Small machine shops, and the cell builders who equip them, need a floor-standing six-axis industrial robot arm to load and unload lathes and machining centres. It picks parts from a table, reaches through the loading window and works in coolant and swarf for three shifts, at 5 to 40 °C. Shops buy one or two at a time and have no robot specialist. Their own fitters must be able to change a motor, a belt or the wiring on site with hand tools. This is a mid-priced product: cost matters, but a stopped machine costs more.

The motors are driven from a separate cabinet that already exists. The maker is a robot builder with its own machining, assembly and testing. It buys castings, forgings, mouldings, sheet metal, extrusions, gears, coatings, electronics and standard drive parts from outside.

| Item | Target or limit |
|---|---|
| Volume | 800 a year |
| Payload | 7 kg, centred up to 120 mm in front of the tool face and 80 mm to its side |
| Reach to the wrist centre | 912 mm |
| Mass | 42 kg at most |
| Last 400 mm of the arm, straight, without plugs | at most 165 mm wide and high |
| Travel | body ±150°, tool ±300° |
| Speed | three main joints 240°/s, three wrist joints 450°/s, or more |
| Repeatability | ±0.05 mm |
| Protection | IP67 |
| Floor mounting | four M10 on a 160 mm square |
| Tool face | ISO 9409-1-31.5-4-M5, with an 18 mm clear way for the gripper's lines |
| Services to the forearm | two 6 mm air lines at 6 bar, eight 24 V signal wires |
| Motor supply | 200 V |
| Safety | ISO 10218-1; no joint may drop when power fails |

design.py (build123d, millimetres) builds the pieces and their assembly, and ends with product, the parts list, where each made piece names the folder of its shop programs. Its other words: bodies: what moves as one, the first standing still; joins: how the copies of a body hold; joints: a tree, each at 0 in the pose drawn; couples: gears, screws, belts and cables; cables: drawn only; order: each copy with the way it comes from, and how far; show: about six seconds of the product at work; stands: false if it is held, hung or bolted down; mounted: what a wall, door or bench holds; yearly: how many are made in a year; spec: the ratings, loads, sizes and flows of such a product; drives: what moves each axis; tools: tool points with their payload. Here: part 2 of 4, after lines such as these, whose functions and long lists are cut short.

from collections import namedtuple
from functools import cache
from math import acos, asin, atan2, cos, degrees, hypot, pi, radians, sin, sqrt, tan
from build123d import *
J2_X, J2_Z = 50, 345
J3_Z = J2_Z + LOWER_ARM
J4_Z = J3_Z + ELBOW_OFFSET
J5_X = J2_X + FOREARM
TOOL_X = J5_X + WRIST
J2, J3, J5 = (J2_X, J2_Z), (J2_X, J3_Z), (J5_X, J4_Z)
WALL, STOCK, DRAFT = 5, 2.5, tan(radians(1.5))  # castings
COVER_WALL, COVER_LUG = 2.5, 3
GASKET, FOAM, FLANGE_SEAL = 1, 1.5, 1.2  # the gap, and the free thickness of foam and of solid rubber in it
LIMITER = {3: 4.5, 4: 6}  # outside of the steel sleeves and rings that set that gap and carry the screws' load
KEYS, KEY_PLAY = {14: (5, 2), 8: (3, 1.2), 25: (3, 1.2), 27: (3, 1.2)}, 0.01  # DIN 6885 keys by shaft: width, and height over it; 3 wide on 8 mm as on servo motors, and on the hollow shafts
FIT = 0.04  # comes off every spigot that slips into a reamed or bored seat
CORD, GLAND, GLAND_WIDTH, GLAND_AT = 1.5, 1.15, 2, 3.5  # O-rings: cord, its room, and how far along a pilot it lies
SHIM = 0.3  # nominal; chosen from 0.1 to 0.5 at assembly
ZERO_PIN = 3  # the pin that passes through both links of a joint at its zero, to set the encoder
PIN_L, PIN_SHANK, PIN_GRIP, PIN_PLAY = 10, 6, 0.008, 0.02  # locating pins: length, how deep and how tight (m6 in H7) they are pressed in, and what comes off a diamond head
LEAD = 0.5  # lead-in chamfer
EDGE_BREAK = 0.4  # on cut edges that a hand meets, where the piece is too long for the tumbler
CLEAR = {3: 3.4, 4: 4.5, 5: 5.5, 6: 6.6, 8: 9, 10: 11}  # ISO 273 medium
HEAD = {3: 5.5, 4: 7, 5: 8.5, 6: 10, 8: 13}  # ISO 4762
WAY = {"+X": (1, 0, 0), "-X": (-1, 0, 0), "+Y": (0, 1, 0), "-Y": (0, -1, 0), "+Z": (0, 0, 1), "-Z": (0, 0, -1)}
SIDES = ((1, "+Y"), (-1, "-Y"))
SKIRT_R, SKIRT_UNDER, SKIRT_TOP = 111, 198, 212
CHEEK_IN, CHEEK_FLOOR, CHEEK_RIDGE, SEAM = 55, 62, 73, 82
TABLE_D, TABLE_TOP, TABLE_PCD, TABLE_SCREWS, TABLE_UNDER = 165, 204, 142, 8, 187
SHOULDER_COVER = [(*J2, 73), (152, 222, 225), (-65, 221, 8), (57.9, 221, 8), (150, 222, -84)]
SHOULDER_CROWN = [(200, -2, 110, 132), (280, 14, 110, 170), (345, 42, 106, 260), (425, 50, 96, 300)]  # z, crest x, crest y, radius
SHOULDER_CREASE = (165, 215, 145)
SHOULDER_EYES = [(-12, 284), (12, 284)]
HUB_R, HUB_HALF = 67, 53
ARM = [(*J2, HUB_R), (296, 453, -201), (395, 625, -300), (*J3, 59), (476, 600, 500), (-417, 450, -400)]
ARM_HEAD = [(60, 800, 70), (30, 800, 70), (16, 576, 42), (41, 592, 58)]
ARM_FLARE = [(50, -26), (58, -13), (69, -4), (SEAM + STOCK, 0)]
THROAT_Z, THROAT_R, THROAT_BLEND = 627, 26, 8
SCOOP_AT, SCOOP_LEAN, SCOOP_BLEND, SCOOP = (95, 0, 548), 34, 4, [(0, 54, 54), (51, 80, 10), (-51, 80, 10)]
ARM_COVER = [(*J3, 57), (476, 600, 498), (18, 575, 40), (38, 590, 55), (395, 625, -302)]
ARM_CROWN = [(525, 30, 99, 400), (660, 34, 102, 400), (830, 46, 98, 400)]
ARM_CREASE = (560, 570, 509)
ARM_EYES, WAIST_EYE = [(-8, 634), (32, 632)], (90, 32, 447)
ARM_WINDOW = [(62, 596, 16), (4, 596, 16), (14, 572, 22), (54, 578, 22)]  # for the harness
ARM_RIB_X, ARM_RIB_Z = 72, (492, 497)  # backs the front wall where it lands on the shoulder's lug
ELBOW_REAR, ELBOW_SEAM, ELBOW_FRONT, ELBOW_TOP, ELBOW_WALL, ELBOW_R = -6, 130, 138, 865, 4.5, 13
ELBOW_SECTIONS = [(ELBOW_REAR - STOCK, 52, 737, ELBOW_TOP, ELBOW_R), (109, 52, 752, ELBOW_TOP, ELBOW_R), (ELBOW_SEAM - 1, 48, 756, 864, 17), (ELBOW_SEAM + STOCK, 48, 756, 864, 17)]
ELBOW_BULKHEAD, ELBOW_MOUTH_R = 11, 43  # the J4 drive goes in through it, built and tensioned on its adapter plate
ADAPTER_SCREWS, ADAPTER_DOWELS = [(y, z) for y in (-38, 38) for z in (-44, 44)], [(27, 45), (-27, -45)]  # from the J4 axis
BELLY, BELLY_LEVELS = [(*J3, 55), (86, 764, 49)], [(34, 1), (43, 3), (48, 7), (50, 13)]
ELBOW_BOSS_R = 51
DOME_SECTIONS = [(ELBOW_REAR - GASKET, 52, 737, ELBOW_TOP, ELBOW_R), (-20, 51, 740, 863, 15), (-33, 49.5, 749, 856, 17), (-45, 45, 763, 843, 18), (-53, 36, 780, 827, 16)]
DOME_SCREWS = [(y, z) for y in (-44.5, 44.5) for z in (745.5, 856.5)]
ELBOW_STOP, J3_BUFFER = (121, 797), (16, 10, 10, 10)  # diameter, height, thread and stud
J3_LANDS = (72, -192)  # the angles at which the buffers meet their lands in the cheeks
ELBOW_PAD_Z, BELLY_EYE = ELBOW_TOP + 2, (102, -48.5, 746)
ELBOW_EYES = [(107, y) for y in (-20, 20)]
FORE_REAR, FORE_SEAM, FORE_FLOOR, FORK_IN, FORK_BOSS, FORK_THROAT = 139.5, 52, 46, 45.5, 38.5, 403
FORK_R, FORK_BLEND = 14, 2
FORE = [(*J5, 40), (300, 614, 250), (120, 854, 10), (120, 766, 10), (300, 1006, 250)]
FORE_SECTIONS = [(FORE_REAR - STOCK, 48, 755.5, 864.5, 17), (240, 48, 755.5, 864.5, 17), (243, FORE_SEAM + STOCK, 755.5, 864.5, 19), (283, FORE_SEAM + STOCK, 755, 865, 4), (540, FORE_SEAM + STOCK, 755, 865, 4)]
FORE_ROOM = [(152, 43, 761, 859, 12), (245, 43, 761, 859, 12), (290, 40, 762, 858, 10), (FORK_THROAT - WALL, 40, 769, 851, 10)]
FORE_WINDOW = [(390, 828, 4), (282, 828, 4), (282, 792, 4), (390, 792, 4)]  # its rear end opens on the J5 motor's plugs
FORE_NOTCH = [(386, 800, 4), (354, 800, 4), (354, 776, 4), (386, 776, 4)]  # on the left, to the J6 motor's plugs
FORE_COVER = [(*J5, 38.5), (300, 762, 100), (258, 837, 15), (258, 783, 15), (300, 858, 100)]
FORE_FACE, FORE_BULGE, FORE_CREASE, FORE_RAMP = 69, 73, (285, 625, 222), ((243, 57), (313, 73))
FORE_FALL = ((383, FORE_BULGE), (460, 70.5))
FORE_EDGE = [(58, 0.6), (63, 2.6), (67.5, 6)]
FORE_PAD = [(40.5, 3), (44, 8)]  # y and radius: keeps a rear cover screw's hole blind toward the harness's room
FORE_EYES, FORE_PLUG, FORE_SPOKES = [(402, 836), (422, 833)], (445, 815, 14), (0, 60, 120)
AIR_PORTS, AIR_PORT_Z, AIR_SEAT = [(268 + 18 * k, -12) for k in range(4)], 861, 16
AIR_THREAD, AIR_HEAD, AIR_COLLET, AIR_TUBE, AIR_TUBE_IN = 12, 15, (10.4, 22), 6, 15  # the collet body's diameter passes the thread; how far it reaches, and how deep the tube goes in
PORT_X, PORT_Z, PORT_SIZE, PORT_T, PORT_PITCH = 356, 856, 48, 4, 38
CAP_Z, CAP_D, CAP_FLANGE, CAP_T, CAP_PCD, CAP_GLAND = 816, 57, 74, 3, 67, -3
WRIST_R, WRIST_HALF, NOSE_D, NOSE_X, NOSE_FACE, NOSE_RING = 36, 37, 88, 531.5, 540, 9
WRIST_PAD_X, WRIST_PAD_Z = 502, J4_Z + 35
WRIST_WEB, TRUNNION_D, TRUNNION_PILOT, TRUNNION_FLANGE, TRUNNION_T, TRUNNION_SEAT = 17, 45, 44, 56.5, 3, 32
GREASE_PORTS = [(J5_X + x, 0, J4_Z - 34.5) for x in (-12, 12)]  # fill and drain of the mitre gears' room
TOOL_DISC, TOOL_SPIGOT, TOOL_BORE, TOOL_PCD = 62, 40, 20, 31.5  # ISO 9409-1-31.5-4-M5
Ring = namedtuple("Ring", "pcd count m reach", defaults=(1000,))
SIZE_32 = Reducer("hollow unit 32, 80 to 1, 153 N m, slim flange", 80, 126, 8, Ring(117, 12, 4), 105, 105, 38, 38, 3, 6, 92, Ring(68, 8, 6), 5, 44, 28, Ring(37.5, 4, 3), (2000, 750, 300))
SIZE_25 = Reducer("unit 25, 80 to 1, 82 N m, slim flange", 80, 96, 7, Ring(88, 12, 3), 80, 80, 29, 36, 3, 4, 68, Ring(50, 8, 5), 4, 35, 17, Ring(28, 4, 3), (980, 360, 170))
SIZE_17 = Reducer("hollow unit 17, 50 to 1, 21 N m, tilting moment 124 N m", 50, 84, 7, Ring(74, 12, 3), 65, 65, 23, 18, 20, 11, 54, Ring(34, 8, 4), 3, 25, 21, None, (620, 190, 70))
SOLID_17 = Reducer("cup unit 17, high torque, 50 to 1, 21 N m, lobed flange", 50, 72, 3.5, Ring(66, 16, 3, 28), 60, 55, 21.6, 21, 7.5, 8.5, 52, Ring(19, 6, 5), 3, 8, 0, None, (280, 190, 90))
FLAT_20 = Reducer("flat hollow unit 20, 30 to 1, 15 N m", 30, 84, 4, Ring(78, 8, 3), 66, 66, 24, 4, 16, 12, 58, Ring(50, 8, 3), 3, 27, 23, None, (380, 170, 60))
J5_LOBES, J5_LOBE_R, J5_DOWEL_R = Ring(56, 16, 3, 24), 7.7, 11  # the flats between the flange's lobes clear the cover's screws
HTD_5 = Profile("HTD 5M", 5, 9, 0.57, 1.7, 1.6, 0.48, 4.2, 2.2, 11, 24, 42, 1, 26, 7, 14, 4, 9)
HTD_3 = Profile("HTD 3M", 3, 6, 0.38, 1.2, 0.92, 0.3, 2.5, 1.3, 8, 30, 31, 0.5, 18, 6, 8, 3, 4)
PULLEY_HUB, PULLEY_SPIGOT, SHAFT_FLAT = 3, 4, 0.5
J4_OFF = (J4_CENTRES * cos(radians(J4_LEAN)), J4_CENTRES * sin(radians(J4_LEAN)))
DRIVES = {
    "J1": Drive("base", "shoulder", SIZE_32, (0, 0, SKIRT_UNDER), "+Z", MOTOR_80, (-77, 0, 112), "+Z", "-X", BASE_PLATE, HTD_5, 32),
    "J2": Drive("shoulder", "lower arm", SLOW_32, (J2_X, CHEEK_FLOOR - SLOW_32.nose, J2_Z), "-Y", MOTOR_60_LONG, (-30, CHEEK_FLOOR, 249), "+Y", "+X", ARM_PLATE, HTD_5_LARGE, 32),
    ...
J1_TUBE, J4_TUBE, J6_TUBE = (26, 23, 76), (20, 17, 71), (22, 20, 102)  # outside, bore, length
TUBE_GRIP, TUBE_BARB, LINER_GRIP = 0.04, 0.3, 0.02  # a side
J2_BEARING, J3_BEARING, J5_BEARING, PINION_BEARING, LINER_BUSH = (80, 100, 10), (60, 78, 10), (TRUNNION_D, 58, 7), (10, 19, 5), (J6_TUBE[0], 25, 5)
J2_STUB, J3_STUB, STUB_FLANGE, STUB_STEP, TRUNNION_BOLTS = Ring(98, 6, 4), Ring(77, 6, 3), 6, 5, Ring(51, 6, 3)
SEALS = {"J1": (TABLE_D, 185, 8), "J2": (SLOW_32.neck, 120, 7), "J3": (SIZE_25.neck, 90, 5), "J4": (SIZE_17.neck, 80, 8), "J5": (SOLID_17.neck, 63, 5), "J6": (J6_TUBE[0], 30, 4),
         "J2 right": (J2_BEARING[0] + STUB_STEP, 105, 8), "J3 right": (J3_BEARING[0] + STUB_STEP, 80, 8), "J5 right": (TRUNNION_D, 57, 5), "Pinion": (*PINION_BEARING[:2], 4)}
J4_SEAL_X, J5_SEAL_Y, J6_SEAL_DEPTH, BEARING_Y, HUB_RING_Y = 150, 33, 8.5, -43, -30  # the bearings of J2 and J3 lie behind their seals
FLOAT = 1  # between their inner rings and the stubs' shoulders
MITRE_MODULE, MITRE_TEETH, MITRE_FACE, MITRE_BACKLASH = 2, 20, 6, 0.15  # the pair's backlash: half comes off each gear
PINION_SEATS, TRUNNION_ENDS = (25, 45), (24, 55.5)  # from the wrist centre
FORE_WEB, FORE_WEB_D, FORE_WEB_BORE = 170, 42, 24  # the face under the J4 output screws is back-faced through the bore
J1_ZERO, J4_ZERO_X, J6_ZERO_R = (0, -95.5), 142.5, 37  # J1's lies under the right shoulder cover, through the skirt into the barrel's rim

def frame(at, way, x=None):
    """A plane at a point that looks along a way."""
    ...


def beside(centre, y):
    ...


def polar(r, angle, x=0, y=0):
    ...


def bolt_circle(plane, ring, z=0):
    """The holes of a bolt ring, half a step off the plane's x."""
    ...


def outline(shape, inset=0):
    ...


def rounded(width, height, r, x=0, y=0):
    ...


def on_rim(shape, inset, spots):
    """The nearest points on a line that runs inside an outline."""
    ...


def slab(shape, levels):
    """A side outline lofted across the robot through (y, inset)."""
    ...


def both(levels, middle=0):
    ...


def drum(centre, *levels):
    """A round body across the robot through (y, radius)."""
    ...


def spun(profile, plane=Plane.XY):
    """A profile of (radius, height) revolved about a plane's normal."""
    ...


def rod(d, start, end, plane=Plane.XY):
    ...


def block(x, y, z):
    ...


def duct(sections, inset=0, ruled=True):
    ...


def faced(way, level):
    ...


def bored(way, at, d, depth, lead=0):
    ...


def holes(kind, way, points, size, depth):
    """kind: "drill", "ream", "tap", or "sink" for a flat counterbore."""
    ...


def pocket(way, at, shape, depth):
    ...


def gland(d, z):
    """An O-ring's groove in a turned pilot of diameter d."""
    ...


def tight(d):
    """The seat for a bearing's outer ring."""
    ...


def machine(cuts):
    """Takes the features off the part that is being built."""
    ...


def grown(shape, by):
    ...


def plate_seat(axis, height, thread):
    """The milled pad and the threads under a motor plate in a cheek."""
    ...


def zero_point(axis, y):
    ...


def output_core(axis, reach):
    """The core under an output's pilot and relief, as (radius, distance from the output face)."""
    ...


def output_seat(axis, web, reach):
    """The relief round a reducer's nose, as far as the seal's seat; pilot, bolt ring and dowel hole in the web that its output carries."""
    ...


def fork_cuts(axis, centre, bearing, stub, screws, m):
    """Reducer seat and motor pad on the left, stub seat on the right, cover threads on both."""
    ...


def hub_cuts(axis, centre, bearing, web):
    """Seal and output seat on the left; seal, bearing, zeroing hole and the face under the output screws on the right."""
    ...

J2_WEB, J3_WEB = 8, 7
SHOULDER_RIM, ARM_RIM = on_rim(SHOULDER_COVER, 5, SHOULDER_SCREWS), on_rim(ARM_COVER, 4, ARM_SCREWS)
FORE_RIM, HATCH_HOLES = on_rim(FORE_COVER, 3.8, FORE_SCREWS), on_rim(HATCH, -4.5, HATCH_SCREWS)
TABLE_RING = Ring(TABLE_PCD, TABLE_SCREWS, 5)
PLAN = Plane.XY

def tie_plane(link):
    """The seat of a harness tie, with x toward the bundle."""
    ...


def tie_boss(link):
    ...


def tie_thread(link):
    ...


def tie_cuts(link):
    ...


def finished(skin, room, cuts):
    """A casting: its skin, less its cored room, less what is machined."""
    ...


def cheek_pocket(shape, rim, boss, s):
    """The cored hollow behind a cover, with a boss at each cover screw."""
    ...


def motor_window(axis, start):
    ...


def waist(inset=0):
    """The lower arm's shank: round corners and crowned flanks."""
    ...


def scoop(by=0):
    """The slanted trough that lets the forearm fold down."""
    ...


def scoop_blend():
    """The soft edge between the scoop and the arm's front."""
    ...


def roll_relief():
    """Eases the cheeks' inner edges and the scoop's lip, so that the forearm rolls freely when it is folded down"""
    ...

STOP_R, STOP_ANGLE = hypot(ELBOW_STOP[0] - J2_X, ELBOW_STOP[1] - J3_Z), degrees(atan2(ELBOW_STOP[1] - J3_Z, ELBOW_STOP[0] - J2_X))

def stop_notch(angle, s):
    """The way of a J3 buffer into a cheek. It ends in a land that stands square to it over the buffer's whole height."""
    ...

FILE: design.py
@cache
def arm_skin():
    half = CHEEK_IN + 5 - THROAT_R
    with BuildPart() as gap:
        extrude(Plane.YZ * outline([(half, 860, THROAT_R), (-half, 860, THROAT_R), (-half, THROAT_Z + THROAT_R, THROAT_R), (half, THROAT_Z + THROAT_R, THROAT_R)]), 150, both=True)
        add(scoop())
        fillet([edge for edge in gap.edges() if edge.geom_type != GeomType.LINE and 0 < (edge @ 0.5).X < SCOOP_AT[0] and abs((edge @ 0.5).Z - THROAT_Z) < 5], THROAT_BLEND)
        add([slab(ARM, [(s * CHEEK_IN, 6), (s * (CHEEK_IN + 8), -2)]) for s in (1, -1)], mode=Mode.SUBTRACT)
    with BuildPart() as skin:
        add(waist())
        add(slab(ARM_HEAD, both(ARM_FLARE, -40)))
        add(drum(J2, (-HUB_HALF - STOCK, HUB_R - 5), (-36, HUB_R + 3.5), (36, HUB_R + 3.5), (HUB_HALF + STOCK, HUB_R - 5)))
        add(slab(ARM, both([(SEAM + 4, (SEAM + 4) * DRAFT)])), mode=Mode.INTERSECT)
        add(gap.part, mode=Mode.SUBTRACT)
        add([scoop_blend(), *[stop_notch(angle, s) for angle in J3_LANDS for s in (1, -1)]], mode=Mode.SUBTRACT)
        add(roll_relief(), mode=Mode.SUBTRACT)
    return skin.part


def hub_room(axis, centre, bearing):
    """The cored bores of a hub: for the bearing, through the web, and round the reducer."""
    out, narrow, wide, seal = DRIVES[axis].out[1], bearing[1] / 2 - 3, DRIVES[axis].reducer.body / 2 + 2, HUB_HALF - SEALS[axis][2] + STOCK
    return drum(centre, (-HUB_HALF - 9, narrow), (HUB_RING_Y + 2, narrow), (HUB_RING_Y + 2, 16), (out + STOCK, 16),
                *[(out + depth, r) for r, depth in output_core(axis, seal - out)], (seal, wide), (HUB_HALF + 9, wide))


@cache
def arm_room():
    with BuildPart() as room:
        add(waist(WALL))
        add([slab(ARM_HEAD, [(s * CHEEK_IN, 0), (s * SEAM, -14)]) for s in (1, -1)], mode=Mode.SUBTRACT)
        add([scoop(WALL), drum(J2, (-SEAM, HUB_R - 8), (SEAM, HUB_R - 8)), block((-40, 140), (-SEAM, SEAM), (J2_Z - 1, J2_Z + 25))], mode=Mode.SUBTRACT)
        add(block((ARM_RIB_X, 140), (-SEAM, SEAM), ARM_RIB_Z), mode=Mode.SUBTRACT)
        add(drum(WAIST_EYE[::2], (WAIST_EYE[1] - 11, 7), (WAIST_EYE[1] - 4, 11), (SEAM, 11)), mode=Mode.SUBTRACT)
        web = DRIVES["J2"].out[1] - J2_WEB - STOCK
        add(drum(J2, (HUB_RING_Y, HUB_R - 10), (HUB_RING_Y + 4, HUB_R - 6), (web - 4, HUB_R - 6), (web, HUB_R - 10)))
        add(hub_room("J2", J2, J2_BEARING))
        add([cheek_pocket(ARM_COVER, ARM_RIM, 4, s) for s in (1, -1)])
        add([motor_window("J3", CHEEK_IN - 6), slab(ARM_WINDOW, [(-CHEEK_FLOOR - 4, 0), (4 - CHEEK_IN, 0)])])
        add(rod(SIZE_25.body - 2 * STOCK, CHEEK_IN - 4, CHEEK_FLOOR + 4, frame(beside(J3, 0), "+Y")))
        add(rod(J3_BEARING[0], CHEEK_IN - 4, CHEEK_FLOOR + 4, frame(beside(J3, 0), "-Y")))
        add(tie_boss("lower arm"), mode=Mode.SUBTRACT)
        add([drum(polar(STOP_R, STOP_ANGLE - angle, *J3), (s * CHEEK_FLOOR, 25), (s * (CHEEK_FLOOR + 8.5), 22)) for angle in J3_LANDS for s in (1, -1)], mode=Mode.SUBTRACT)
    return room.part


ZERO_PAD_X, ZERO_PAD_Y = J2_X + HUB_R - 2.5, 36  # flat for the J2 zeroing gauge
ARM_CUTS = [
    *[cut for s, way in SIDES for cut in (faced(way, s * SEAM), bored(way, beside(J2, s * (HUB_HALF + 3)), 2 * HUB_R, 3))],
    *fork_cuts("J3", J3, J3_BEARING, J3_STUB, ARM_RIM, 3), *hub_cuts("J2", J2, J2_BEARING, J2_WEB), *tie_cuts("lower arm"),
    pocket("+X", (ZERO_PAD_X + 4, ZERO_PAD_Y, J2_Z), [(0, 8, 7), (0, -8, 7)], 4), holes("tap", "+X", [(ZERO_PAD_X, ZERO_PAD_Y, J2_Z + z) for z in (6, -6)], 4, 5),
    pocket("+Y", beside(WAIST_EYE[::2], 50), [(0, 0, 6.5), (8, 0, 6.5)], 50 - WAIST_EYE[1]), holes("tap", "+Y", [WAIST_EYE], 4, 7.5),
]


def make_lower_arm():
    return finished(arm_skin(), arm_room(), ARM_CUTS)


ELBOW_MOUTH, ELBOW_FACE = [(0, 0, ELBOW_MOUTH_R), (*J4_OFF, 17.5)], frame((ELBOW_SEAM, 0, J4_Z), "+X")


@cache
def elbow_skin():
    with BuildPart() as skin:
        add(duct(ELBOW_SECTIONS))
        add(slab(BELLY, both(BELLY_LEVELS)) - rod(200, STOCK - 0.5, 9, ELBOW_FACE))
        add(drum(J3, (-HUB_HALF - STOCK, ELBOW_BOSS_R), (0, ELBOW_BOSS_R + 2), (HUB_HALF + STOCK, ELBOW_BOSS_R)))
        add([drum(ELBOW_STOP, (s * 45, 11.4), (s * (HUB_HALF + STOCK), 8)) for s in (1, -1)])
        add(slab(rounded(12, 12, 3, ELBOW_EYES[0][0], ELBOW_PAD_Z + STOCK - 6), both([(24, 0.7), (26, 2.5)])))
    return skin.part


@cache
def elbow_room():
    mouth, tie = ELBOW_FACE.offset(9), tie_plane("elbow").origin
    with BuildPart() as room:
        add(duct([(ELBOW_REAR - 9, *ELBOW_SECTIONS[0][1:]), ELBOW_SECTIONS[1], (ELBOW_SEAM - ELBOW_BULKHEAD, 50, 754, 864.5, 15)], ELBOW_WALL))
        add(slab(BELLY, both([(32, 6), (40, 9)], WALL)))
        web = DRIVES["J3"].out[1] - J3_WEB - STOCK
        add([drum(J3, (web, 38), (web + 7, 46.5), (HUB_HALF, 47)), drum(J3, (-HUB_HALF, 48), (HUB_RING_Y, 44))], mode=Mode.SUBTRACT)
        add([rod(10, -10, 11, frame((ELBOW_REAR, *p), "+X")) for p in DOME_SCREWS], mode=Mode.SUBTRACT)
        add([drum(ELBOW_STOP, (s * 42, 9), (s * HUB_HALF, 12)) for s in (1, -1)], mode=Mode.SUBTRACT)
        add(block((ELBOW_SEAM - ELBOW_BULKHEAD, ELBOW_FRONT), (-HUB_HALF, HUB_HALF), (J3_Z - 45, J4_Z)), mode=Mode.SUBTRACT)
        add(block((tie.X - 2, tie.X + 12), (tie.Y - 5, HUB_HALF), (tie.Z - 5, tie.Z + 5)), mode=Mode.SUBTRACT)
        add(drum(zero_point("J3", 0)[::2], (-HUB_HALF, 6), (-42, 5)), mode=Mode.SUBTRACT)
        add([hub_room("J3", J3, J3_BEARING), Solid.extrude(mouth * outline(ELBOW_MOUTH, STOCK), (-ELBOW_BULKHEAD - 10, 0, 0))])
    return room.part


ELBOW_CUTS = [
    faced("+Y", HUB_HALF), faced("-Y", -HUB_HALF), *hub_cuts("J3", J3, J3_BEARING, J3_WEB),
    *[holes("tap", way, [beside(ELBOW_STOP, s * HUB_HALF)], J3_BUFFER[2], 11.5) for s, way in SIDES],
    holes("sink", "-Y", [frame(BELLY_EYE, "-Y").offset(3).origin], 8, 3), holes("tap", "-Y", [BELLY_EYE], 4, 4),
    faced("+X", ELBOW_SEAM), pocket("+X", ELBOW_FACE.origin, ELBOW_MOUTH, ELBOW_BULKHEAD + 9),
    holes("tap", "+X", [ELBOW_FACE.from_local_coords(p) for p in ADAPTER_SCREWS], 5, 13.5), holes("ream", "+X", [ELBOW_FACE.from_local_coords(p) for p in ADAPTER_DOWELS], 4, PIN_SHANK + 0.5),
    faced("-X", ELBOW_REAR), holes("tap", "-X", [(ELBOW_REAR, *p) for p in DOME_SCREWS], 3, 8), *tie_cuts("elbow"),
    faced("+Z", ELBOW_PAD_Z), holes("tap", "+Z", [(*p, ELBOW_PAD_Z) for p in ELBOW_EYES], 4, 8.5),
]


def make_elbow_housing():
    return finished(elbow_skin(), elbow_room(), ELBOW_CUTS)


CAP_SEAT, CAP_BOLTS = frame((FORK_THROAT + 0.5, 0, CAP_Z), "+X"), Ring(CAP_PCD, 4, 3)


@cache
def forearm_skin():
    corner = FORK_IN - FORK_R
    with BuildPart() as skin:
        add(slab(FORE, both([(FORE_SEAM + 4, (FORE_SEAM + 4) * DRAFT)])))
        add(duct(FORE_SECTIONS), mode=Mode.INTERSECT)
        gap = [(560, corner, FORK_R), (FORK_THROAT + FORK_R, corner, FORK_R), (FORK_THROAT + FORK_R, -corner, FORK_R), (560, -corner, FORK_R)]
        extrude(PLAN.offset(740) * outline(gap), 140, dir=(0, 0, 1), mode=Mode.SUBTRACT)
        fillet([edge for edge in skin.edges() if (edge @ 0.5).X > FORK_THROAT - 1 and abs((edge @ 0.5).Y) < FORK_IN + 1 and abs((edge % 0).Z) < 0.9], FORK_BLEND)
        add([drum(J5, (s * FORK_BOSS, WRIST_R), (s * (FORK_IN + 0.3), WRIST_R + 2.3), (s * (FORK_IN + 3), WRIST_R + 2.3)) for s in (1, -1)])
        add(rod(CAP_FLANGE - 1, -1, STOCK, CAP_SEAT))
    return skin.part


@cache
def forearm_room():
    along, out, tie = frame((0, 0, J4_Z), "+X"), DRIVES["J4"].out[0], tie_plane("forearm").origin
    with BuildPart() as room:
        add(duct(FORE_ROOM))
        add(spun([(0, 150), (48, 150), (42, 163), (31, FORE_WEB), (FORE_WEB_D / 2 - 0.2, FORE_WEB), (FORE_WEB_D / 2 - 1, FORE_WEB + 2), (0, FORE_WEB + 2)], along), mode=Mode.SUBTRACT)
        add(block((PORT_X - 27, PORT_X + 27), (-27, 27), (PORT_Z - 7, 870)), mode=Mode.SUBTRACT)
        add(block((AIR_PORTS[0][0] - 10, PORT_X), (-22, -2), (AIR_PORT_Z - 8, 870)), mode=Mode.SUBTRACT)
        add([drum(p, *[(s * y, r) for y, r in FORE_PAD]) for p in FORE_RIM if p[0] < FORE_WINDOW[1][0] for s in (1, -1)], mode=Mode.SUBTRACT)
        add(spun([(0, 130), (40.5, 130), (40.5, J4_SEAL_X - STOCK), *[(r, out - depth) for r, depth in output_core("J4", out - J4_SEAL_X + STOCK)[::-1]],
                  (7.5, out - STOCK), (7.5, FORE_WEB + 4), (0, FORE_WEB + 4)], along))
        add(slab(FORE_WINDOW, [(-FORE_SEAM - 9, 0), (FORE_SEAM + 9, 0)]))
        add([slab(FORE_WINDOW, [(s * (FORE_FLOOR + 2), -8), (s * (FORE_SEAM + 9), -10)]) for s in (1, -1)])
        add([slab(FORE_NOTCH, [(25, 0), (FORE_SEAM + 9, 0)]), rod(CAP_D - 2 * STOCK, -9, 4, CAP_SEAT)])
        add(drum(J5, (-FORE_SEAM - 9, 26), (-30, 26), (30, SOLID_17.body / 2 - STOCK), (FORE_SEAM + 9, SOLID_17.body / 2 - STOCK)))
        add(block((tie.X - 7, tie.X + 4), (tie.Y, tie.Y + 7), (FORE_SECTIONS[-1][2], tie.Z + 4.5)), mode=Mode.SUBTRACT)
    return room.part


J5_SEAT, J5_FLANGE = DRIVES["J5"].out[1] + SOLID_17.nose, [(p.X, p.Y, J5_LOBE_R) for p in bolt_circle(PLAN, J5_LOBES)]
PORT_SCREWS = [(x * PORT_PITCH / 2, y * PORT_PITCH / 2) for x, y in ((1, 1), (-1, 1), (-1, -1), (1, -1))]
PORT_OUTLINE = [(*p, (PORT_SIZE - PORT_PITCH) / 2) for p in PORT_SCREWS]
CAP_THREADS, J4_ZERO = holes("tap", "+X", bolt_circle(CAP_SEAT, CAP_BOLTS), CAP_BOLTS.m, 6.5), holes("ream", "-Z", [(J4_ZERO_X, 0, FORE_SECTIONS[0][2])], ZERO_PIN, 13)
J4_SCREW_FACE = bored("+X", (FORE_WEB + 3, 0, J4_Z), FORE_WEB_D, 3)
FOREARM_CUTS = [
    faced("+Y", FORE_SEAM), faced("-Y", -FORE_SEAM),
    pocket("+Y", beside(J5, FORE_SEAM), grown(J5_FLANGE, 0.3), FORE_SEAM - J5_SEAT), bored("+Y", beside(J5, J5_SEAT), SOLID_17.body, 8, LEAD),
    holes("tap", "+Y", bolt_circle(frame(beside(J5, J5_SEAT), "+Y"), SOLID_17.bolts), 3, 8),
    bored("-Y", beside(J5, -FORE_SEAM), tight(J5_BEARING[1]), J5_BEARING[2], LEAD), bored("-Y", beside(J5, J5_BEARING[2] - FORE_SEAM), SEALS["J5 right"][1], 8, 0.2),
    holes("ream", "-Y", [zero_point("J5", -FORE_SEAM)], ZERO_PIN, 15),
    *plate_seat("J5", FORE_SEAM - FORE_FLOOR, 7.5), *plate_seat("J6", FORE_SEAM - FORE_FLOOR, 7.5),
    *[holes("tap", way, [beside(p, s * FORE_SEAM) for p in FORE_RIM], 3, 8) for s, way in SIDES],
    faced("-X", FORE_REAR), bored("-X", (FORE_REAR, 0, J4_Z), SIZE_17.flange + 2, J4_SEAL_X - FORE_REAR), bored("-X", (J4_SEAL_X, 0, J4_Z), *SEALS["J4"][1:], LEAD),
    *output_seat("J4", FORE_WEB - DRIVES["J4"].out[0], DRIVES["J4"].out[0] - J4_SEAL_X - SEALS["J4"][2]), bored("-X", DRIVES["J4"].out, FORE_WEB_BORE, 10),
    bored("+X", CAP_SEAT.offset(STOCK + 1).origin, CAP_FLANGE + 1, STOCK + 1), bored("+X", CAP_SEAT.origin, CAP_D, WALL + 1.5, LEAD),
    J4_SCREW_FACE, CAP_THREADS, J4_ZERO, tie_thread("forearm"),
    pocket("+Z", (PORT_X, 0, PORT_Z + 7), grown(PORT_OUTLINE, 0.5), 7 + GASKET), holes("tap", "+Z", [(PORT_X + x, y, PORT_Z - GASKET) for x, y in PORT_SCREWS], 3, 7.5),
    holes("drill", "+Z", [(PORT_X, 0, PORT_Z - GASKET)], 18, 7),
    holes("sink", "+Z", [(*p, AIR_PORT_Z + 4) for p in AIR_PORTS], AIR_SEAT, 4), holes("tap", "+Z", [(*p, AIR_PORT_Z) for p in AIR_PORTS], AIR_THREAD, 11),
]

def forearm_edges(part):
    """The cut edges that lie open, by the way that they look: round the rear face, along both seams, and round the air ports' seats."""
    def rim(way):
        return part.faces().filter_by(frame((0, 0, 0), way)).sort_by(Axis((0, 0, 0), WAY[way]))[-1].outer_wire().edges()

    def on_seat(p):
        return p.Z > AIR_PORT_Z + EDGE_BREAK and any(abs(hypot(p.X - x, p.Y - y) - AIR_SEAT / 2) < 0.01 for x, y in AIR_PORTS)

    return {"-X": rim("-X"), **{way: [edge for edge in rim(way) if (edge @ 0.5).X > FORE_SECTIONS[-2][0]] for _, way in SIDES},
            "+Z": [edge for edge in part.edges() if all(on_seat(edge @ t) for t in (0, 0.5, 1))]}


def make_forearm():
    with BuildPart() as casting:
        add(finished(forearm_skin(), forearm_room(), FOREARM_CUTS))
        chamfer([edge for edges in forearm_edges(casting.part).values() for edge in edges], EDGE_BREAK)
    return casting.part


@cache
def wrist_skin():
    with BuildPart() as skin:
        add(drum(J5, (-WRIST_HALF - STOCK, WRIST_R - 1), (-17, WRIST_R), (-13, WRIST_R + 3.5), (0, WRIST_R + 4), (13, WRIST_R + 3.5), (17, WRIST_R), (WRIST_HALF + STOCK, WRIST_R - 1)))
        add(spun([(0, J5_X), (30, J5_X), (WRIST_HALF - 0.5, J5_X + 24), (WRIST_HALF - 0.5, NOSE_X - 2), (NOSE_D / 2 - 2, NOSE_X), (NOSE_D / 2, NOSE_X + 2), (NOSE_D / 2, NOSE_FACE + STOCK), (0, NOSE_FACE + STOCK)],
                 frame((0, 0, J4_Z), "+X", "-Z")))
    return skin.part


@cache
def wrist_room():
    back = NOSE_FACE - FLAT_20.back + 2
    with BuildPart() as room:
        add(drum(J5, (-WRIST_HALF - 9, TRUNNION_PILOT / 2 - STOCK), (WRIST_WEB - STOCK, TRUNNION_PILOT / 2 - STOCK)))
        add(drum(J5, *[(DRIVES["J5"].out[1] + depth, r) for r, depth in output_core("J5", 23)]))
        add(spun([(0, J5_X - 50), (14, J5_X - 50), (10, J5_X - 30), (10, J5_X + 16), (19, J5_X + 16), (19, back), (30.5, back), (30.5, NOSE_FACE + 9), (0, NOSE_FACE + 9)], frame((0, 0, J4_Z), "+X", "-Z")))
    return room.part


J5_WEB, J5_SEAL_FLOOR = DRIVES["J5"].out[1] - WRIST_WEB, J5_SEAL_Y - SEALS["J5"][2]
WRIST_CUTS = [
    *[bored(way, beside(J5, s * (WRIST_HALF + 3)), 2 * WRIST_R + 2, 3) for s, way in SIDES],
    bored("+Y", beside(J5, WRIST_HALF), SEALS["J5"][1], WRIST_HALF - J5_SEAL_FLOOR, LEAD), *output_seat("J5", J5_WEB + STOCK, J5_SEAL_FLOOR - DRIVES["J5"].out[1]),
    bored("-Y", beside(J5, -WRIST_HALF), TRUNNION_FLANGE + 0.5, WRIST_HALF - TRUNNION_SEAT), bored("-Y", beside(J5, -TRUNNION_SEAT), TRUNNION_PILOT, TRUNNION_SEAT + WRIST_WEB, LEAD),
    holes("tap", "-Y", bolt_circle(frame(beside(J5, -TRUNNION_SEAT), "-Y"), TRUNNION_BOLTS), 3, 7.5), holes("ream", "-Y", [zero_point("J5", -WRIST_HALF)], ZERO_PIN, 5),
    bored("-X", (J5_X - WRIST_R - 6, 0, J4_Z), SEALS["J6"][1] + 7, 6), bored("-X", (J5_X - WRIST_R, 0, J4_Z), SEALS["J6"][1], J6_SEAL_DEPTH, LEAD),
    bored("-X", (J5_X - WRIST_R + J6_SEAL_DEPTH, 0, J4_Z), LINER_BUSH[1], 11, LEAD),
    faced("+X", NOSE_FACE), bored("+X", (NOSE_FACE, 0, J4_Z), FLAT_20.body, FLAT_20.back + 0.5, LEAD), bored("+X", (NOSE_FACE - FLAT_20.back - 0.5, 0, J4_Z), 44, 20),
    holes("tap", "+X", bolt_circle(frame((NOSE_FACE, 0, J4_Z), "+X"), FLAT_20.bolts), 3, 11.5),
    pocket("+Z", (WRIST_PAD_X, 0, WRIST_PAD_Z + 6), rounded(15, 21, 5.5), 6), holes("tap", "+Z", [(WRIST_PAD_X, y, WRIST_PAD_Z) for y in (5, -5)], 3, 5),
    holes("sink", "-Z", [(x, y, z - 6) for x, y, z in GREASE_PORTS], 9, 6), holes("tap", "-Z", GREASE_PORTS, 5, 20),
]


def make_wrist_housing():
    return finished(wrist_skin(), wrist_room(), WRIST_CUTS)


# ================================================================ covers, drawn on the left
COVER_EDGE, CREASE_STEP, EYE_D, EYE_SINK, INSERT_D, INSERT_L = 4, 1.5, 10, 1.2, 5, 5
EYE_BOSS, EYE_ROOT = 4.5, 3.5  # radius of an insert's boss, and how far under the spot face it flares into the wall at 45 degrees
KEEPER_T, KEEPER_LAP, KEEPER_TAPER = 1.2, 2, 0.2  # ribs over the J5 bearing: thickness, lap on its outer ring, and draft a side
GATE_LAND = (4, 2.2, 0.1)  # the flat on the rim's side to which the gate is trimmed: width, height, and how far it stands out
COVER_ROOT, RUN_OUT = COVER_EDGE - COVER_WALL, 0.03  # the radius inside, between face and rim, and how far it runs into the rim beyond the crease


def crowned(shape, rows, crease, drop):
    """A cover's body, or with drop its hollow: a crowned face with a round edge, a step lower beyond the crease."""
    def under(down):
        wires = []
        for z, x, y, r in rows:
            bow = [(x + u, y - down - r + sqrt(r * r - u * u), z) for u in (-105, 0, 105)]
            wires.append(Wire([Edge.make_three_point_arc(*bow), *Wire.make_polygon([bow[2], (x + 105, 30, z), (x - 105, 30, z), bow[0]], close=False).edges()]))
        return Solid.make_loft(wires)

    def round_edged(down, inset):
        with BuildPart() as body:
            add(slab(shape, [(seam - 0.4 * drop, inset), (seam + 30, inset + 2)]))
            add(under(down), mode=Mode.INTERSECT)
            fillet(max(body.faces(), key=lambda f: f.area * f.normal_at().Y).edges(), COVER_EDGE - drop)
        return body.part

    seam, r = SEAM + GASKET, crease[2] + 0.6 * drop
    high, low = round_edged(drop, drop), round_edged(drop + CREASE_STEP, drop - RUN_OUT) if drop else under(CREASE_STEP)
    with BuildPart() as form:
        add(high)
        add(drum(crease, (SEAM - 6, r - 24), (SEAM + 34, r + 16)) - low, mode=Mode.SUBTRACT)
    return form.part


def bulged(drop):
    """The forearm cover's body, or with drop its hollow: flat, with a bulge over the motor pulley that ramps down to the rear and falls off to the front."""
    (x0, y0), (x1, y1), (x2, y2), (x3, y3) = FORE_RAMP + FORE_FALL
    seam, r = FORE_SEAM + GASKET, FORE_CREASE[2] - 0.2 * drop
    with BuildPart() as over_flat:
        add(block((230, 540), (FORE_FACE - drop, 90), (740, 880)))
        if drop:
            rim = slab(FORE_COVER, [(y - 0.4 * drop, inset + drop - RUN_OUT) for y, inset in FORE_EDGE[1:]])
            add(block((230, 540), (FORE_FACE - drop - COVER_ROOT, 90), (740, 880)))
            add(rim.fillet(COVER_ROOT, rim.faces().sort_by(Axis.Y)[-1].edges()), mode=Mode.SUBTRACT)
        add(drum(FORE_CREASE, (FORE_FACE - drop - 2, r + 11), (FORE_FACE - drop - 1, r + 11), (FORE_BULGE - drop + 1, r - 2)), mode=Mode.SUBTRACT)
    with BuildPart() as form:
        add(slab(FORE_COVER, [(seam - 0.4 * drop, drop), *[(y - 0.4 * drop, inset + drop) for y, inset in FORE_EDGE], (FORE_BULGE - drop, 13 + 0.4 * drop)]))
        add(over_flat.part, mode=Mode.SUBTRACT)
        with BuildSketch(PLAN.offset(J4_Z)):
            Polygon((2 * x0 - x1, 2 * y0 - y1 - drop), (2 * x1 - x0, 2 * y1 - y0 - drop), (2 * x0 - x1, 2 * y1 - y0), align=None)
            Polygon((2 * x2 - x3, 2 * y2 - y3 - drop), (x3, y3 - drop), (x3, 2 * y2 - y3), align=None)
        extrude(amount=80, both=True, mode=Mode.SUBTRACT)
        if drop:
            ramp = max(form.faces(), key=lambda f: f.normal_at().dot(Vector(y0 - y1, x1 - x0, 0)))
            fillet([edge for edge in ramp.edges() if (edge @ 0.5).Y < FORE_FACE - drop], COVER_ROOT)
        wide = FORE_PLUG[2] + 0.6 * drop
        add(drum(FORE_PLUG, (FORE_FACE - drop - CREASE_STEP, wide - 2), (FORE_FACE - drop + 0.5, wide + 0.5)), mode=Mode.SUBTRACT)
        add(drum(FORE_PLUG, (FORE_FACE - drop - 2, 8 - 0.4 * drop), (FORE_FACE - drop - 0.5, 6 - 0.4 * drop), (FORE_FACE - drop, 2)))
        for angle in () if drop else FORE_SPOKES:
            add(slab([(*polar(s * FORE_PLUG[2], angle, *FORE_PLUG[:2]), 1.5) for s in (1, -1)], [(FORE_FACE - 1.8, 0), (FORE_FACE - 0.6, 0.7)]))
    return form.part


# The gates (x, z, way) look down; the shoulder cover's looks up, since its lower edge lies on the skirt
Cover = namedtuple("Cover", "outline seam form rim m eyes gate")
COVERS = {
    "shoulder": Cover(SHOULDER_COVER, SEAM + GASKET, lambda drop: crowned(SHOULDER_COVER, SHOULDER_CROWN, SHOULDER_CREASE, drop), SHOULDER_RIM, 4, SHOULDER_EYES, (J2_X, J2_Z + SHOULDER_COVER[0][2], "+Z")),
    "arm": Cover(ARM_COVER, SEAM + GASKET, lambda drop: crowned(ARM_COVER, ARM_CROWN, ARM_CREASE, drop), ARM_RIM, 3, ARM_EYES, (*polar(ARM_COVER[2][2], -90, *ARM_COVER[2][:2]), "-Z")),
    "forearm": Cover(FORE_COVER, FORE_SEAM + GASKET, bulged, FORE_RIM, 3, FORE_EYES, (*polar(FORE_COVER[4][2], -90, *FORE_COVER[4][:2]), "-Z")),
}


@cache
def eye_seats(name):
    """The spot faces of a cover's two threaded eyes for the user's cable clips."""
    cover = COVERS[name]
    face = cover.form(0)
    return [beside(p, round(max(hit.Y for hit, _ in face.find_intersection_points(Axis(beside(p, 0), (0, 1, 0)))) - EYE_SINK, 1)) for p in cover.eyes]


def notch(shape, spot, r, floor):
    """An open, drafted recess from a screw out through the rim."""
    edge = on_rim(shape, -12, [spot])[0]
    return slab([(*spot, r), (*edge, r + 1)], [(floor, 0), (floor + 32, -0.7)])


def gate_plane(name):
    """On a cover's parting at its gate, with x outward."""
    x, z, way = COVERS[name].gate
    return frame((x, COVERS[name].seam, z), "+Y", way)


@cache
def cover_outside(name):
    cover, (width, height, proud) = COVERS[name], GATE_LAND
    with BuildPart() as form:
        add(cover.form(0))
        add(gate_plane(name) * block((-1, proud), (-width / 2, width / 2), (0, height)))
        add([notch(cover.outline, p, HEAD[cover.m] / 2 + 0.5, cover.seam + COVER_LUG) for p in cover.rim], mode=Mode.SUBTRACT)
        add([drum(p[::2], (p[1], EYE_D / 2), (p[1] + 6, EYE_D / 2 + 1)) for p in eye_seats(name)], mode=Mode.SUBTRACT)
    return form.part


def bearing_keepers():
    cover, r = COVERS["forearm"], KEEPER_T / 2
    bosses = [(x, z) for x, z in cover.rim if x > J5_X]
    tips = [polar(J5_BEARING[1] / 2 - KEEPER_LAP + r, degrees(atan2(z - J4_Z, x - J5_X)), *J5) for x, z in bosses]
    return [slab([(*tip, r), (*boss, r)], [(cover.seam - 2, 0), (FORE_FACE, -KEEPER_TAPER)]) for tip, boss in zip(tips, bosses)]


@cache
def cover_inside(name, keepers=False):
    cover = COVERS[name]
    with BuildPart() as room:
        add(cover.form(COVER_WALL))
        add([notch(cover.outline, p, HEAD[cover.m] / 2 + 2.2, cover.seam - 2) for p in cover.rim], mode=Mode.SUBTRACT)
        add([drum((x, z), (y - INSERT_L - 2, EYE_BOSS - 0.2), (y - EYE_ROOT, EYE_BOSS), (y + EYE_ROOT, EYE_BOSS + 2 * EYE_ROOT)) for x, y, z in eye_seats(name)], mode=Mode.SUBTRACT)
        if keepers:
            add(bearing_keepers(), mode=Mode.SUBTRACT)
    return room.part


def cover_pins(name):
    """The holes for the screws' sleeves and for the heat-set inserts."""
    cover = COVERS[name]
    return [rod(LIMITER[cover.m], 0, COVER_LUG + 1, frame(beside(p, cover.seam), "+Y")) for p in cover.rim] + [rod(INSERT_D, -INSERT_L - 0.5, 1, frame(p, "+Y")) for p in eye_seats(name)]


def side_cover(name, right=False, keepers=False):
    with BuildPart() as shell:
        add(cover_outside(name))
        add([cover_inside(name, keepers), *cover_pins(name)], mode=Mode.SUBTRACT)
        if right:
            mirror(about=Plane.XZ, mode=Mode.REPLACE)
    return shell.part


def make_left_shoulder_cover():
    return side_cover("shoulder")


def make_right_shoulder_cover():
    return side_cover("shoulder", right=True)


def make_left_arm_cover():
    return side_cover("arm")


def make_right_arm_cover():
    return side_cover("arm", right=True)


def make_left_forearm_cover():
    return side_cover("forearm")


def make_right_forearm_cover():
    return side_cover("forearm", right=True, keepers=True)


def dome_notches(r, floor):
    """Recesses from the four screws out through the corners."""
    middle = (DOME_SECTIONS[0][2] + DOME_SECTIONS[0][3]) / 2
    shapes = [[(y, z, r), (y + (9 if y > 0 else -9), z + (9 if z > middle else -9), r + 1)] for y, z in DOME_SCREWS]
    return [Solid.make_loft([Plane.YZ.offset(floor - run) * outline(shape, -run * DRAFT).outer_wire() for run in (0, 40)], ruled=True) for shape in shapes]


@cache
def dome_outside():
    with BuildPart() as form:
        add(duct(DOME_SECTIONS, ruled=False))
        add(dome_notches(3.3, DOME_SECTIONS[0][0] - COVER_LUG), mode=Mode.SUBTRACT)
    return form.part


@cache
def dome_inside():
    with BuildPart() as room:
        add(duct([(row[0] + shift, *row[1:]) for row, shift in zip(DOME_SECTIONS, (0.5, 0.5, 0.8, 1.5, COVER_WALL))], COVER_WALL, ruled=False))
        add(dome_notches(5.1, DOME_SECTIONS[0][0] + 2), mode=Mode.SUBTRACT)
    return room.part


def dome_pins():
    return [rod(LIMITER[3], 0, COVER_LUG + 1, frame((DOME_SECTIONS[0][0], *p), "-X")) for p in DOME_SCREWS]


def make_elbow_cover():
    with BuildPart() as shell:
        add(dome_outside())
        add([dome_inside(), *dome_pins()], mode=Mode.SUBTRACT)
    return shell.part


# ================================================================ turned pieces
def led_in(profile):
    """A profile of (radius, height); a corner with a third number is chamfered by that much."""
    points = []
    for before, corner, after in zip(profile[-1:] + profile, profile, profile[1:] + profile[:1]):
        for other in (before, after) if len(corner) > 2 else (None,):
            share = corner[2] / hypot(other[0] - corner[0], other[1] - corner[1]) if other else 0
            points.append(tuple(round(corner[k] + share * ((other or corner)[k] - corner[k]), 3) for k in (0, 1)))
    return points


def turned(profile, cuts=()):
    with BuildPart() as piece:
        with BuildSketch(Plane.XZ):
            Polygon(*led_in(profile), align=None)
        revolve(axis=Axis.Z)
        machine(cuts)
    return piece.part


def cross_thread(r, z, bore, side):
    """M3 for a set screw, from the rim into the bore. It only keeps a keyed hub from sliding."""
    return holes("tap", "+X" if side > 0 else "-X", [(side * r, 0, z)], 3, r - bore / 2 + 1)


def keyseat(shaft, r, start, end, depth):
    """An open slot toward +x, from a radius down."""
    half = KEYS[shaft][0] / 2
    return pocket("+X", (r, 0, 0), [(0, start + half, half), (0, end + half, half)], depth)


TABLE_T, TABLE_HUB, TABLE_RIM, J4_WEB = TABLE_TOP - SKIRT_UNDER, 12, TABLE_UNDER - SKIRT_UNDER, FORE_WEB - DRIVES["J4"].out[0]
# It carries the whole overturning moment from one bolt ring to the other, and is 12 to 17 thick between them
TURNTABLE = [(J1_TUBE[0] / 2, 0), (SIZE_32.out / 2, 0), (SIZE_32.out / 2, -2, LEAD), (SIZE_32.body / 2 + 1.5, -2), (SIZE_32.body / 2 + 1.5, TABLE_RIM, 1), ((TABLE_D - FIT) / 2, TABLE_RIM, 1),
             ((TABLE_D - FIT) / 2, TABLE_T, 1), (60, TABLE_T), (54, TABLE_HUB), (27, TABLE_HUB), (21, TABLE_T), (J1_TUBE[0] / 2, TABLE_T, LEAD)]
TABLE_GLAND = TABLE_T - GLAND_AT
TURNTABLE_CUTS = [holes("drill", "+Z", bolt_circle(PLAN, SIZE_32.out_bolts, TABLE_HUB), CLEAR[6], TABLE_HUB + 1), holes("ream", "+Z", [(0, SIZE_32.out_bolts.pcd / 2, TABLE_HUB)], 5, TABLE_HUB + 2),
                  holes("drill", "-Z", bolt_circle(PLAN, TABLE_RING, TABLE_RIM), CLEAR[5], TABLE_T - TABLE_RIM + 0.5), holes("ream", "+Z", [(TABLE_PCD / 2, 0, TABLE_T)], 5, 7), gland(TABLE_D, TABLE_GLAND)]


def make_turntable():
    return turned(TURNTABLE, TURNTABLE_CUTS)


def stub(bearing, ring):
    """A hollow stub axle: flange, pilot in the cheek that is also the seal's track, seat on which the support bearing floats"""
    r, pilot, flange, shoulder = (bearing[0] - FIT) / 2, (bearing[0] + STUB_STEP - FIT) / 2, ring.pcd / 2 + 5, CHEEK_FLOOR + BEARING_Y - FLOAT
    end = shoulder + bearing[2] + 2 * FLOAT
    profile = [(bearing[0] / 2 - 4, -STUB_FLANGE, 2), (flange, -STUB_FLANGE, LEAD), (flange, 0), (pilot, 0), (pilot, shoulder, 1), (r, shoulder), (r, end, 1), (bearing[0] / 2 - 4, end, 1)]
    return profile, [holes("drill", "-Z", bolt_circle(PLAN, ring, -STUB_FLANGE), CLEAR[ring.m], STUB_FLANGE + 1), gland(bearing[0] + STUB_STEP, GLAND_AT)]


def make_j2_stub():
    return turned(*stub(J2_BEARING, J2_STUB))


def make_j3_stub():
    return turned(*stub(J3_BEARING, J3_STUB))


def guide_tube(size, seat, hole):
    """A liner for a spinning bore: tight in its hole between a collar and a barb, relieved beyond"""
    r, bore, length, head = size[0] / 2, size[1] / 2, size[2], hole / 2
    flare = [(bore + head - r, -seat), (bore, r - head - seat)] * (head > r)
    return [(bore, -length, LEAD), (r - 0.1, -length, 0.3), (r - 0.1, -seat - 3.5), (head + TUBE_BARB, -seat - 0.6), (head + TUBE_BARB, -seat - 0.2),
            (head + TUBE_GRIP, -seat - 0.2), (head + TUBE_GRIP, 0), (r + 3, 0), (r + 3, 3, LEAD), (bore + head - r, 3, 1.5), *flare]


def make_j1_guide_tube():
    return turned(guide_tube(J1_TUBE, TABLE_T, J1_TUBE[0]))


def make_j4_guide_tube():
    return turned(guide_tube(J4_TUBE, J4_WEB, FORE_WEB_BORE))


TOOL_SOCKET, LINER_TRACK = 9, (J6_TUBE[0] - FIT) / 2
LINER = [(LINER_TRACK - 0.3, 0), (LINER_TRACK, 1.5), (LINER_TRACK, J6_TUBE[2] - TOOL_SOCKET - 2), (J6_TUBE[0] / 2 + LINER_GRIP, J6_TUBE[2] - TOOL_SOCKET),
         (J6_TUBE[0] / 2 + LINER_GRIP, J6_TUBE[2])]


def make_j6_guide_tube():
    return turned([(J6_TUBE[1] / 2, 0), *LINER, (J6_TUBE[1] / 2, J6_TUBE[2])])


def tip_radius(profile, teeth):
    return round(profile.pitch * teeth / (2 * pi) - profile.line, 2)


def groove(profile, teeth):
    """The outline of the tooth gap toward +x, closed outside the pulley."""
    r = tip_radius(profile, teeth)
    tips = [(sqrt((r - profile.tip) ** 2 - profile.mouth ** 2 / 4) + 0.03, s * profile.mouth / 2, -profile.tip) for s in (1, -1)]
    return [tips[0], (r - profile.depth + profile.root, 0, profile.root), tips[1], (r + 3.2 * profile.pitch, 0, 3.1 * profile.pitch)]


def grooves(profile, teeth, z):
    """The tooth gaps of a pulley."""
    with BuildSketch() as gap:
        add(outline(groove(profile, teeth)))
        Circle(tip_radius(profile, teeth) + 0.03, mode=Mode.INTERSECT)
    with BuildPart() as gaps:
        with BuildSketch(PLAN.offset(z)):
            with PolarLocations(0, teeth):
                add(gap.sketch)
        extrude(amount=profile.face)
    return gaps.part


def screwed_pulley(axis):
    unit, top = DRIVES[axis].reducer, PULLEY_HUB + HTD_5.face
    r, spigot = tip_radius(HTD_5, DRIVES[axis].teeth), (unit.bore + 3 - FIT) / 2
    profile = [(unit.bore / 2, -PULLEY_SPIGOT), (spigot, -PULLEY_SPIGOT, LEAD), (spigot, 0), (unit.shaft / 2, 0), (unit.shaft / 2, PULLEY_HUB), (r, PULLEY_HUB), (r, top, LEAD), (unit.bore / 2, top, LEAD)]
    screws = bolt_circle(PLAN, unit.in_bolts, top)
    return profile, [holes("sink", "+Z", screws, 6, 4), holes("drill", "+Z", screws, CLEAR[3], top + 0.3)]


def keyed_pulley(unit):
    """A driven pulley on a keyed shaft. Its set screw bears on the key, or opposite where the hub is thin"""
    r, bore = tip_radius(HTD_3, DRIVES["J4"].teeth), unit.shaft
    return [(bore / 2, 0, LEAD), (r, 0), (r, HTD_3.face, 0.3), (bore / 2, HTD_3.face, LEAD)], [cross_thread(r, HTD_3.face / 2, bore, -1 if unit.bore else 1)]


def toothed(blank, axis, z, shaft=None):
    with BuildPart() as pulley:
        add(turned(*blank))
        add(grooves(DRIVES[axis].profile, DRIVES[axis].teeth, z), mode=Mode.SUBTRACT)
        if shaft:
            add(shaft_key(shaft, (0, HTD_3.face), KEY_PLAY), mode=Mode.SUBTRACT)
    return pulley.part


def make_main_pulley():
    return toothed(screwed_pulley("J1"), "J1", PULLEY_HUB)


def make_elbow_pulley():
    return toothed(screwed_pulley("J3"), "J3", PULLEY_HUB)


def make_roll_pulley():
    return toothed(keyed_pulley(SIZE_17), "J4", 0, SIZE_17.shaft)


def make_wrist_pulley():
    return toothed(keyed_pulley(SOLID_17), "J5", 0, SOLID_17.shaft)


# The mitre gears stand with their cone's apex at the origin
MITRE_R = MITRE_MODULE * MITRE_TEETH / 2
MITRE_TOE = round(1 - MITRE_FACE / (MITRE_R * sqrt(2)), 2)
MITRE_TIP, MITRE_HEEL = [(round(MITRE_R + h / sqrt(2), 2), round(MITRE_R - h / sqrt(2), 2)) for h in (MITRE_MODULE, -3 * sqrt(2))]
MITRE_FRONT = tuple(round(MITRE_TOE * v, 2) for v in MITRE_TIP)
PINION_END = FORE_FLOOR + HTD_3.gap + HTD_3.hub_l + HTD_3.rim_t + HTD_3.face
JOURNAL, PINION_BORE = PINION_BEARING[0] + 0.011, PINION_BEARING[1] + 0.02  # m5, which a C4 clearance bears; the outer rings slip in and are bonded
PINION_STOP, PINION_TRACK = PINION_SEATS[1] + PINION_BEARING[2], PINION_BEARING[0] - FIT  # the bearings pass over the seal's track without touching it
PINION = [(0, MITRE_FRONT[1]), MITRE_FRONT, MITRE_TIP, MITRE_HEEL, (6.4, MITRE_HEEL[1], LEAD), (6.4, PINION_SEATS[0]), (JOURNAL / 2, PINION_SEATS[0]),
          (JOURNAL / 2, PINION_STOP), (PINION_TRACK / 2, PINION_STOP + 1), (PINION_TRACK / 2, PINION_END - HTD_3.face, LEAD),
          ((SOLID_17.shaft - FIT) / 2, PINION_END - HTD_3.face), ((SOLID_17.shaft - FIT) / 2, PINION_END, LEAD), (0, PINION_END)]
PINION_KEY_R, PINION_KEY_Z, PINION_KEY_L = SOLID_17.shaft / 2 + KEYS[SOLID_17.shaft][1], PINION_END - HTD_3.face + 0.2, 8
PINION_CUTS = [keyseat(SOLID_17.shaft, PINION_KEY_R, PINION_KEY_Z, PINION_END, KEYS[SOLID_17.shaft][0])]
RING_SEAT, RING_END, RING_HUB, RING_SCREW, RING_SLOT = 22 - SHIM, 30, 18, 26.5, 23.5
RING_GEAR = [(FLAT_20.bore / 2, MITRE_FRONT[1]), MITRE_FRONT, MITRE_TIP, (RING_HUB, 2 * MITRE_R - RING_HUB), (RING_HUB, RING_END, LEAD), (FLAT_20.shaft / 2, RING_END, LEAD),
             (FLAT_20.shaft / 2, RING_SEAT), (FLAT_20.bore / 2, RING_SEAT)]
RING_GEAR_CUTS = [cross_thread(RING_HUB, RING_SCREW, FLAT_20.shaft, -1), keyseat(FLAT_20.shaft, RING_HUB, RING_SLOT, RING_END, 5.5)]
PINION_PHASE, PITCH_CONE = 180 / MITRE_TEETH, pi / 4
BASE_CONE, DEDENDUM_ANGLE = asin(sin(PITCH_CONE) * cos(radians(20))), atan2(1.25 * MITRE_MODULE, MITRE_R * sqrt(2))


def mitre_flank(cone):
    """The point of a gap's flank at the heel, at an angle from the axis: a spherical involute, and radial under its base cone."""
    def unwound(angle):
        return acos(cos(angle) / cos(BASE_CONE)) / sin(BASE_CONE) - acos(tan(BASE_CONE) / tan(angle))

    half_gap = (pi * MITRE_MODULE + MITRE_BACKLASH) / (4 * MITRE_R) + unwound(max(cone, BASE_CONE)) - unwound(PITCH_CONE)
    ray = Vector(*polar(sin(cone), degrees(half_gap)), cos(cone))
    return ray * (2 * MITRE_R / (ray.X + ray.Z))


def mitre_gaps(phase):
    """The tooth gaps, tapering to the apex."""
    flank = [mitre_flank(PITCH_CONE - DEDENDUM_ANGLE)] + [mitre_flank(BASE_CONE + (PITCH_CONE + DEDENDUM_ANGLE - BASE_CONE) * (k / 8) ** 2) for k in range(9)]
    wires = []
    for size in (MITRE_TOE - 0.15, 1.06):
        left, right = [p * size for p in flank], [Vector(p.X, -p.Y, p.Z) * size for p in flank[::-1]]
        wires.append(Wire([Edge.make_line(*left[:2]), Edge.make_spline(left[1:]), Edge.make_line(left[-1], right[0]),
                           Edge.make_spline(right[:-1]), Edge.make_line(*right[-2:]), Edge.make_line(right[-1], left[0])]))
    gap = Solid.make_loft(wires, ruled=True)
    return [gap.rotate(Axis.Z, phase + k * 360 / MITRE_TEETH) for k in range(MITRE_TEETH)]


def make_j6_pinion():
    with BuildPart() as gear:
        add(turned(PINION, PINION_CUTS))
        add(mitre_gaps(PINION_PHASE), mode=Mode.SUBTRACT)
    return gear.part


def make_j6_ring_gear():
    with BuildPart() as gear:
        add(turned(RING_GEAR, RING_GEAR_CUTS))
        add(mitre_gaps(0), mode=Mode.SUBTRACT)
    return gear.part


TRUNNION_FOOT, TRUNNION_GLAND, PINION_SEAL_FLOOR = TRUNNION_SEAT + SHIM, TRUNNION_SEAT - GLAND_AT, TRUNNION_ENDS[1] - SEALS["Pinion"][2]
# The right axle of J5 and the pinion's cartridge: piloted in the wrist, and screwed to it over a shim that sets the mesh
TRUNNION = [(PINION_BORE / 2, TRUNNION_ENDS[0], LEAD), ((TRUNNION_PILOT - FIT) / 2, TRUNNION_ENDS[0], 1), ((TRUNNION_PILOT - FIT) / 2, TRUNNION_FOOT), (TRUNNION_FLANGE / 2, TRUNNION_FOOT),
            (TRUNNION_FLANGE / 2, TRUNNION_FOOT + TRUNNION_T), ((TRUNNION_D - FIT) / 2, TRUNNION_FOOT + TRUNNION_T), ((TRUNNION_D - FIT) / 2, TRUNNION_ENDS[1], 1),
            (SEALS["Pinion"][1] / 2, TRUNNION_ENDS[1], 0.3), (SEALS["Pinion"][1] / 2, PINION_SEAL_FLOOR), (8.5, PINION_SEAL_FLOOR), (8.5, PINION_STOP), (PINION_BORE / 2, PINION_STOP)]
TRUNNION_CUTS = [holes("drill", "-Z", bolt_circle(PLAN, TRUNNION_BOLTS, TRUNNION_FOOT), CLEAR[3], TRUNNION_T + 0.5), gland(TRUNNION_PILOT, TRUNNION_GLAND)]
SPACER_L = PINION_SEATS[1] - PINION_SEATS[0] - PINION_BEARING[2]
SPACER = [(5.05, 0), (6.4, 0), (6.4, SPACER_L, 0.3), (5.05, SPACER_L)]  # between the inner rings


def make_wrist_trunnion():
    return turned(TRUNNION, TRUNNION_CUTS)


def make_bearing_spacer():
    return turned(SPACER)


NOSE = [(FLAT_20.flange / 2 + 0.1, 0.2), (NOSE_D / 2, 0.2), (NOSE_D / 2, NOSE_RING, 3.5), (TOOL_DISC / 2 + 0.5, NOSE_RING, LEAD), (TOOL_DISC / 2 + 0.5, 5.5),
        (FLAT_20.body / 2 + 0.5, 5.5), (FLAT_20.body / 2 + 0.5, FLAT_20.thick), (FLAT_20.flange / 2 + 0.1, FLAT_20.thick)]
NOSE_CUTS = [holes("sink", "+Z", bolt_circle(PLAN, FLAT_20.bolts, NOSE_RING), 6, 3), holes("drill", "+Z", bolt_circle(PLAN, FLAT_20.bolts, NOSE_RING), CLEAR[3], 6),
             holes("ream", "+Z", [(0, J6_ZERO_R, NOSE_RING)], ZERO_PIN, 6)]  # a two-pin gauge joins it to the flange's pin hole at J6's zero
TOOL_T, TOOL_STEP = TOOL_X - DRIVES["J6"].out[0], 7
TOOL = [(FLAT_20.out / 2, -2, LEAD), (TOOL_DISC / 2, -2), (TOOL_DISC / 2, TOOL_STEP, 1), (TOOL_SPIGOT / 2, TOOL_STEP), (TOOL_SPIGOT / 2, TOOL_T, LEAD), (TOOL_BORE / 2, TOOL_T, LEAD),
        (TOOL_BORE / 2, TOOL_SOCKET), (J6_TUBE[0] / 2, TOOL_SOCKET), (J6_TUBE[0] / 2, 0, LEAD), (FLAT_20.out / 2, 0)]
TOOL_CUTS = [holes("sink", "+Z", bolt_circle(PLAN, FLAT_20.out_bolts, TOOL_STEP), 6, 3), holes("drill", "+Z", bolt_circle(PLAN, FLAT_20.out_bolts, TOOL_STEP), CLEAR[3], TOOL_STEP + 1),
             holes("ream", "+Z", [(0, FLAT_20.out_bolts.pcd / 2, TOOL_STEP)], 3, TOOL_STEP + 1),
             holes("tap", "+Z", bolt_circle(PLAN, Ring(TOOL_PCD, 4, 5), TOOL_T), 5, 8), holes("ream", "+Z", [(0, TOOL_PCD / 2, TOOL_T)], 5, 6)]
CAP = [(0, -6.5), ((CAP_D - FIT) / 2, -6.5, 1), ((CAP_D - FIT) / 2, 0), (CAP_FLANGE / 2, 0), (CAP_FLANGE / 2, CAP_T, LEAD), (30, CAP_T), (28, CAP_T + 2),
       (23, CAP_T + 2), (20, CAP_T + 3.2), (14, CAP_T + 4.8), (7, CAP_T + 5.6), (0, CAP_T + 5.6)]
CAP_CUTS = [holes("drill", "+Z", bolt_circle(PLAN, CAP_BOLTS, CAP_T), CLEAR[3], CAP_T + 0.3), gland(CAP_D, CAP_GLAND)]


def make_nose_ring():
    return turned(NOSE, NOSE_CUTS)


def make_tool_flange():
    return turned(TOOL, TOOL_CUTS)


def make_throat_cap():
    return turned(CAP, CAP_CUTS)


# ================================================================ flat pieces
def corners(centre, width, height):
    return [(x, y) for x, y, _ in rounded(width, height, 0, *centre)]
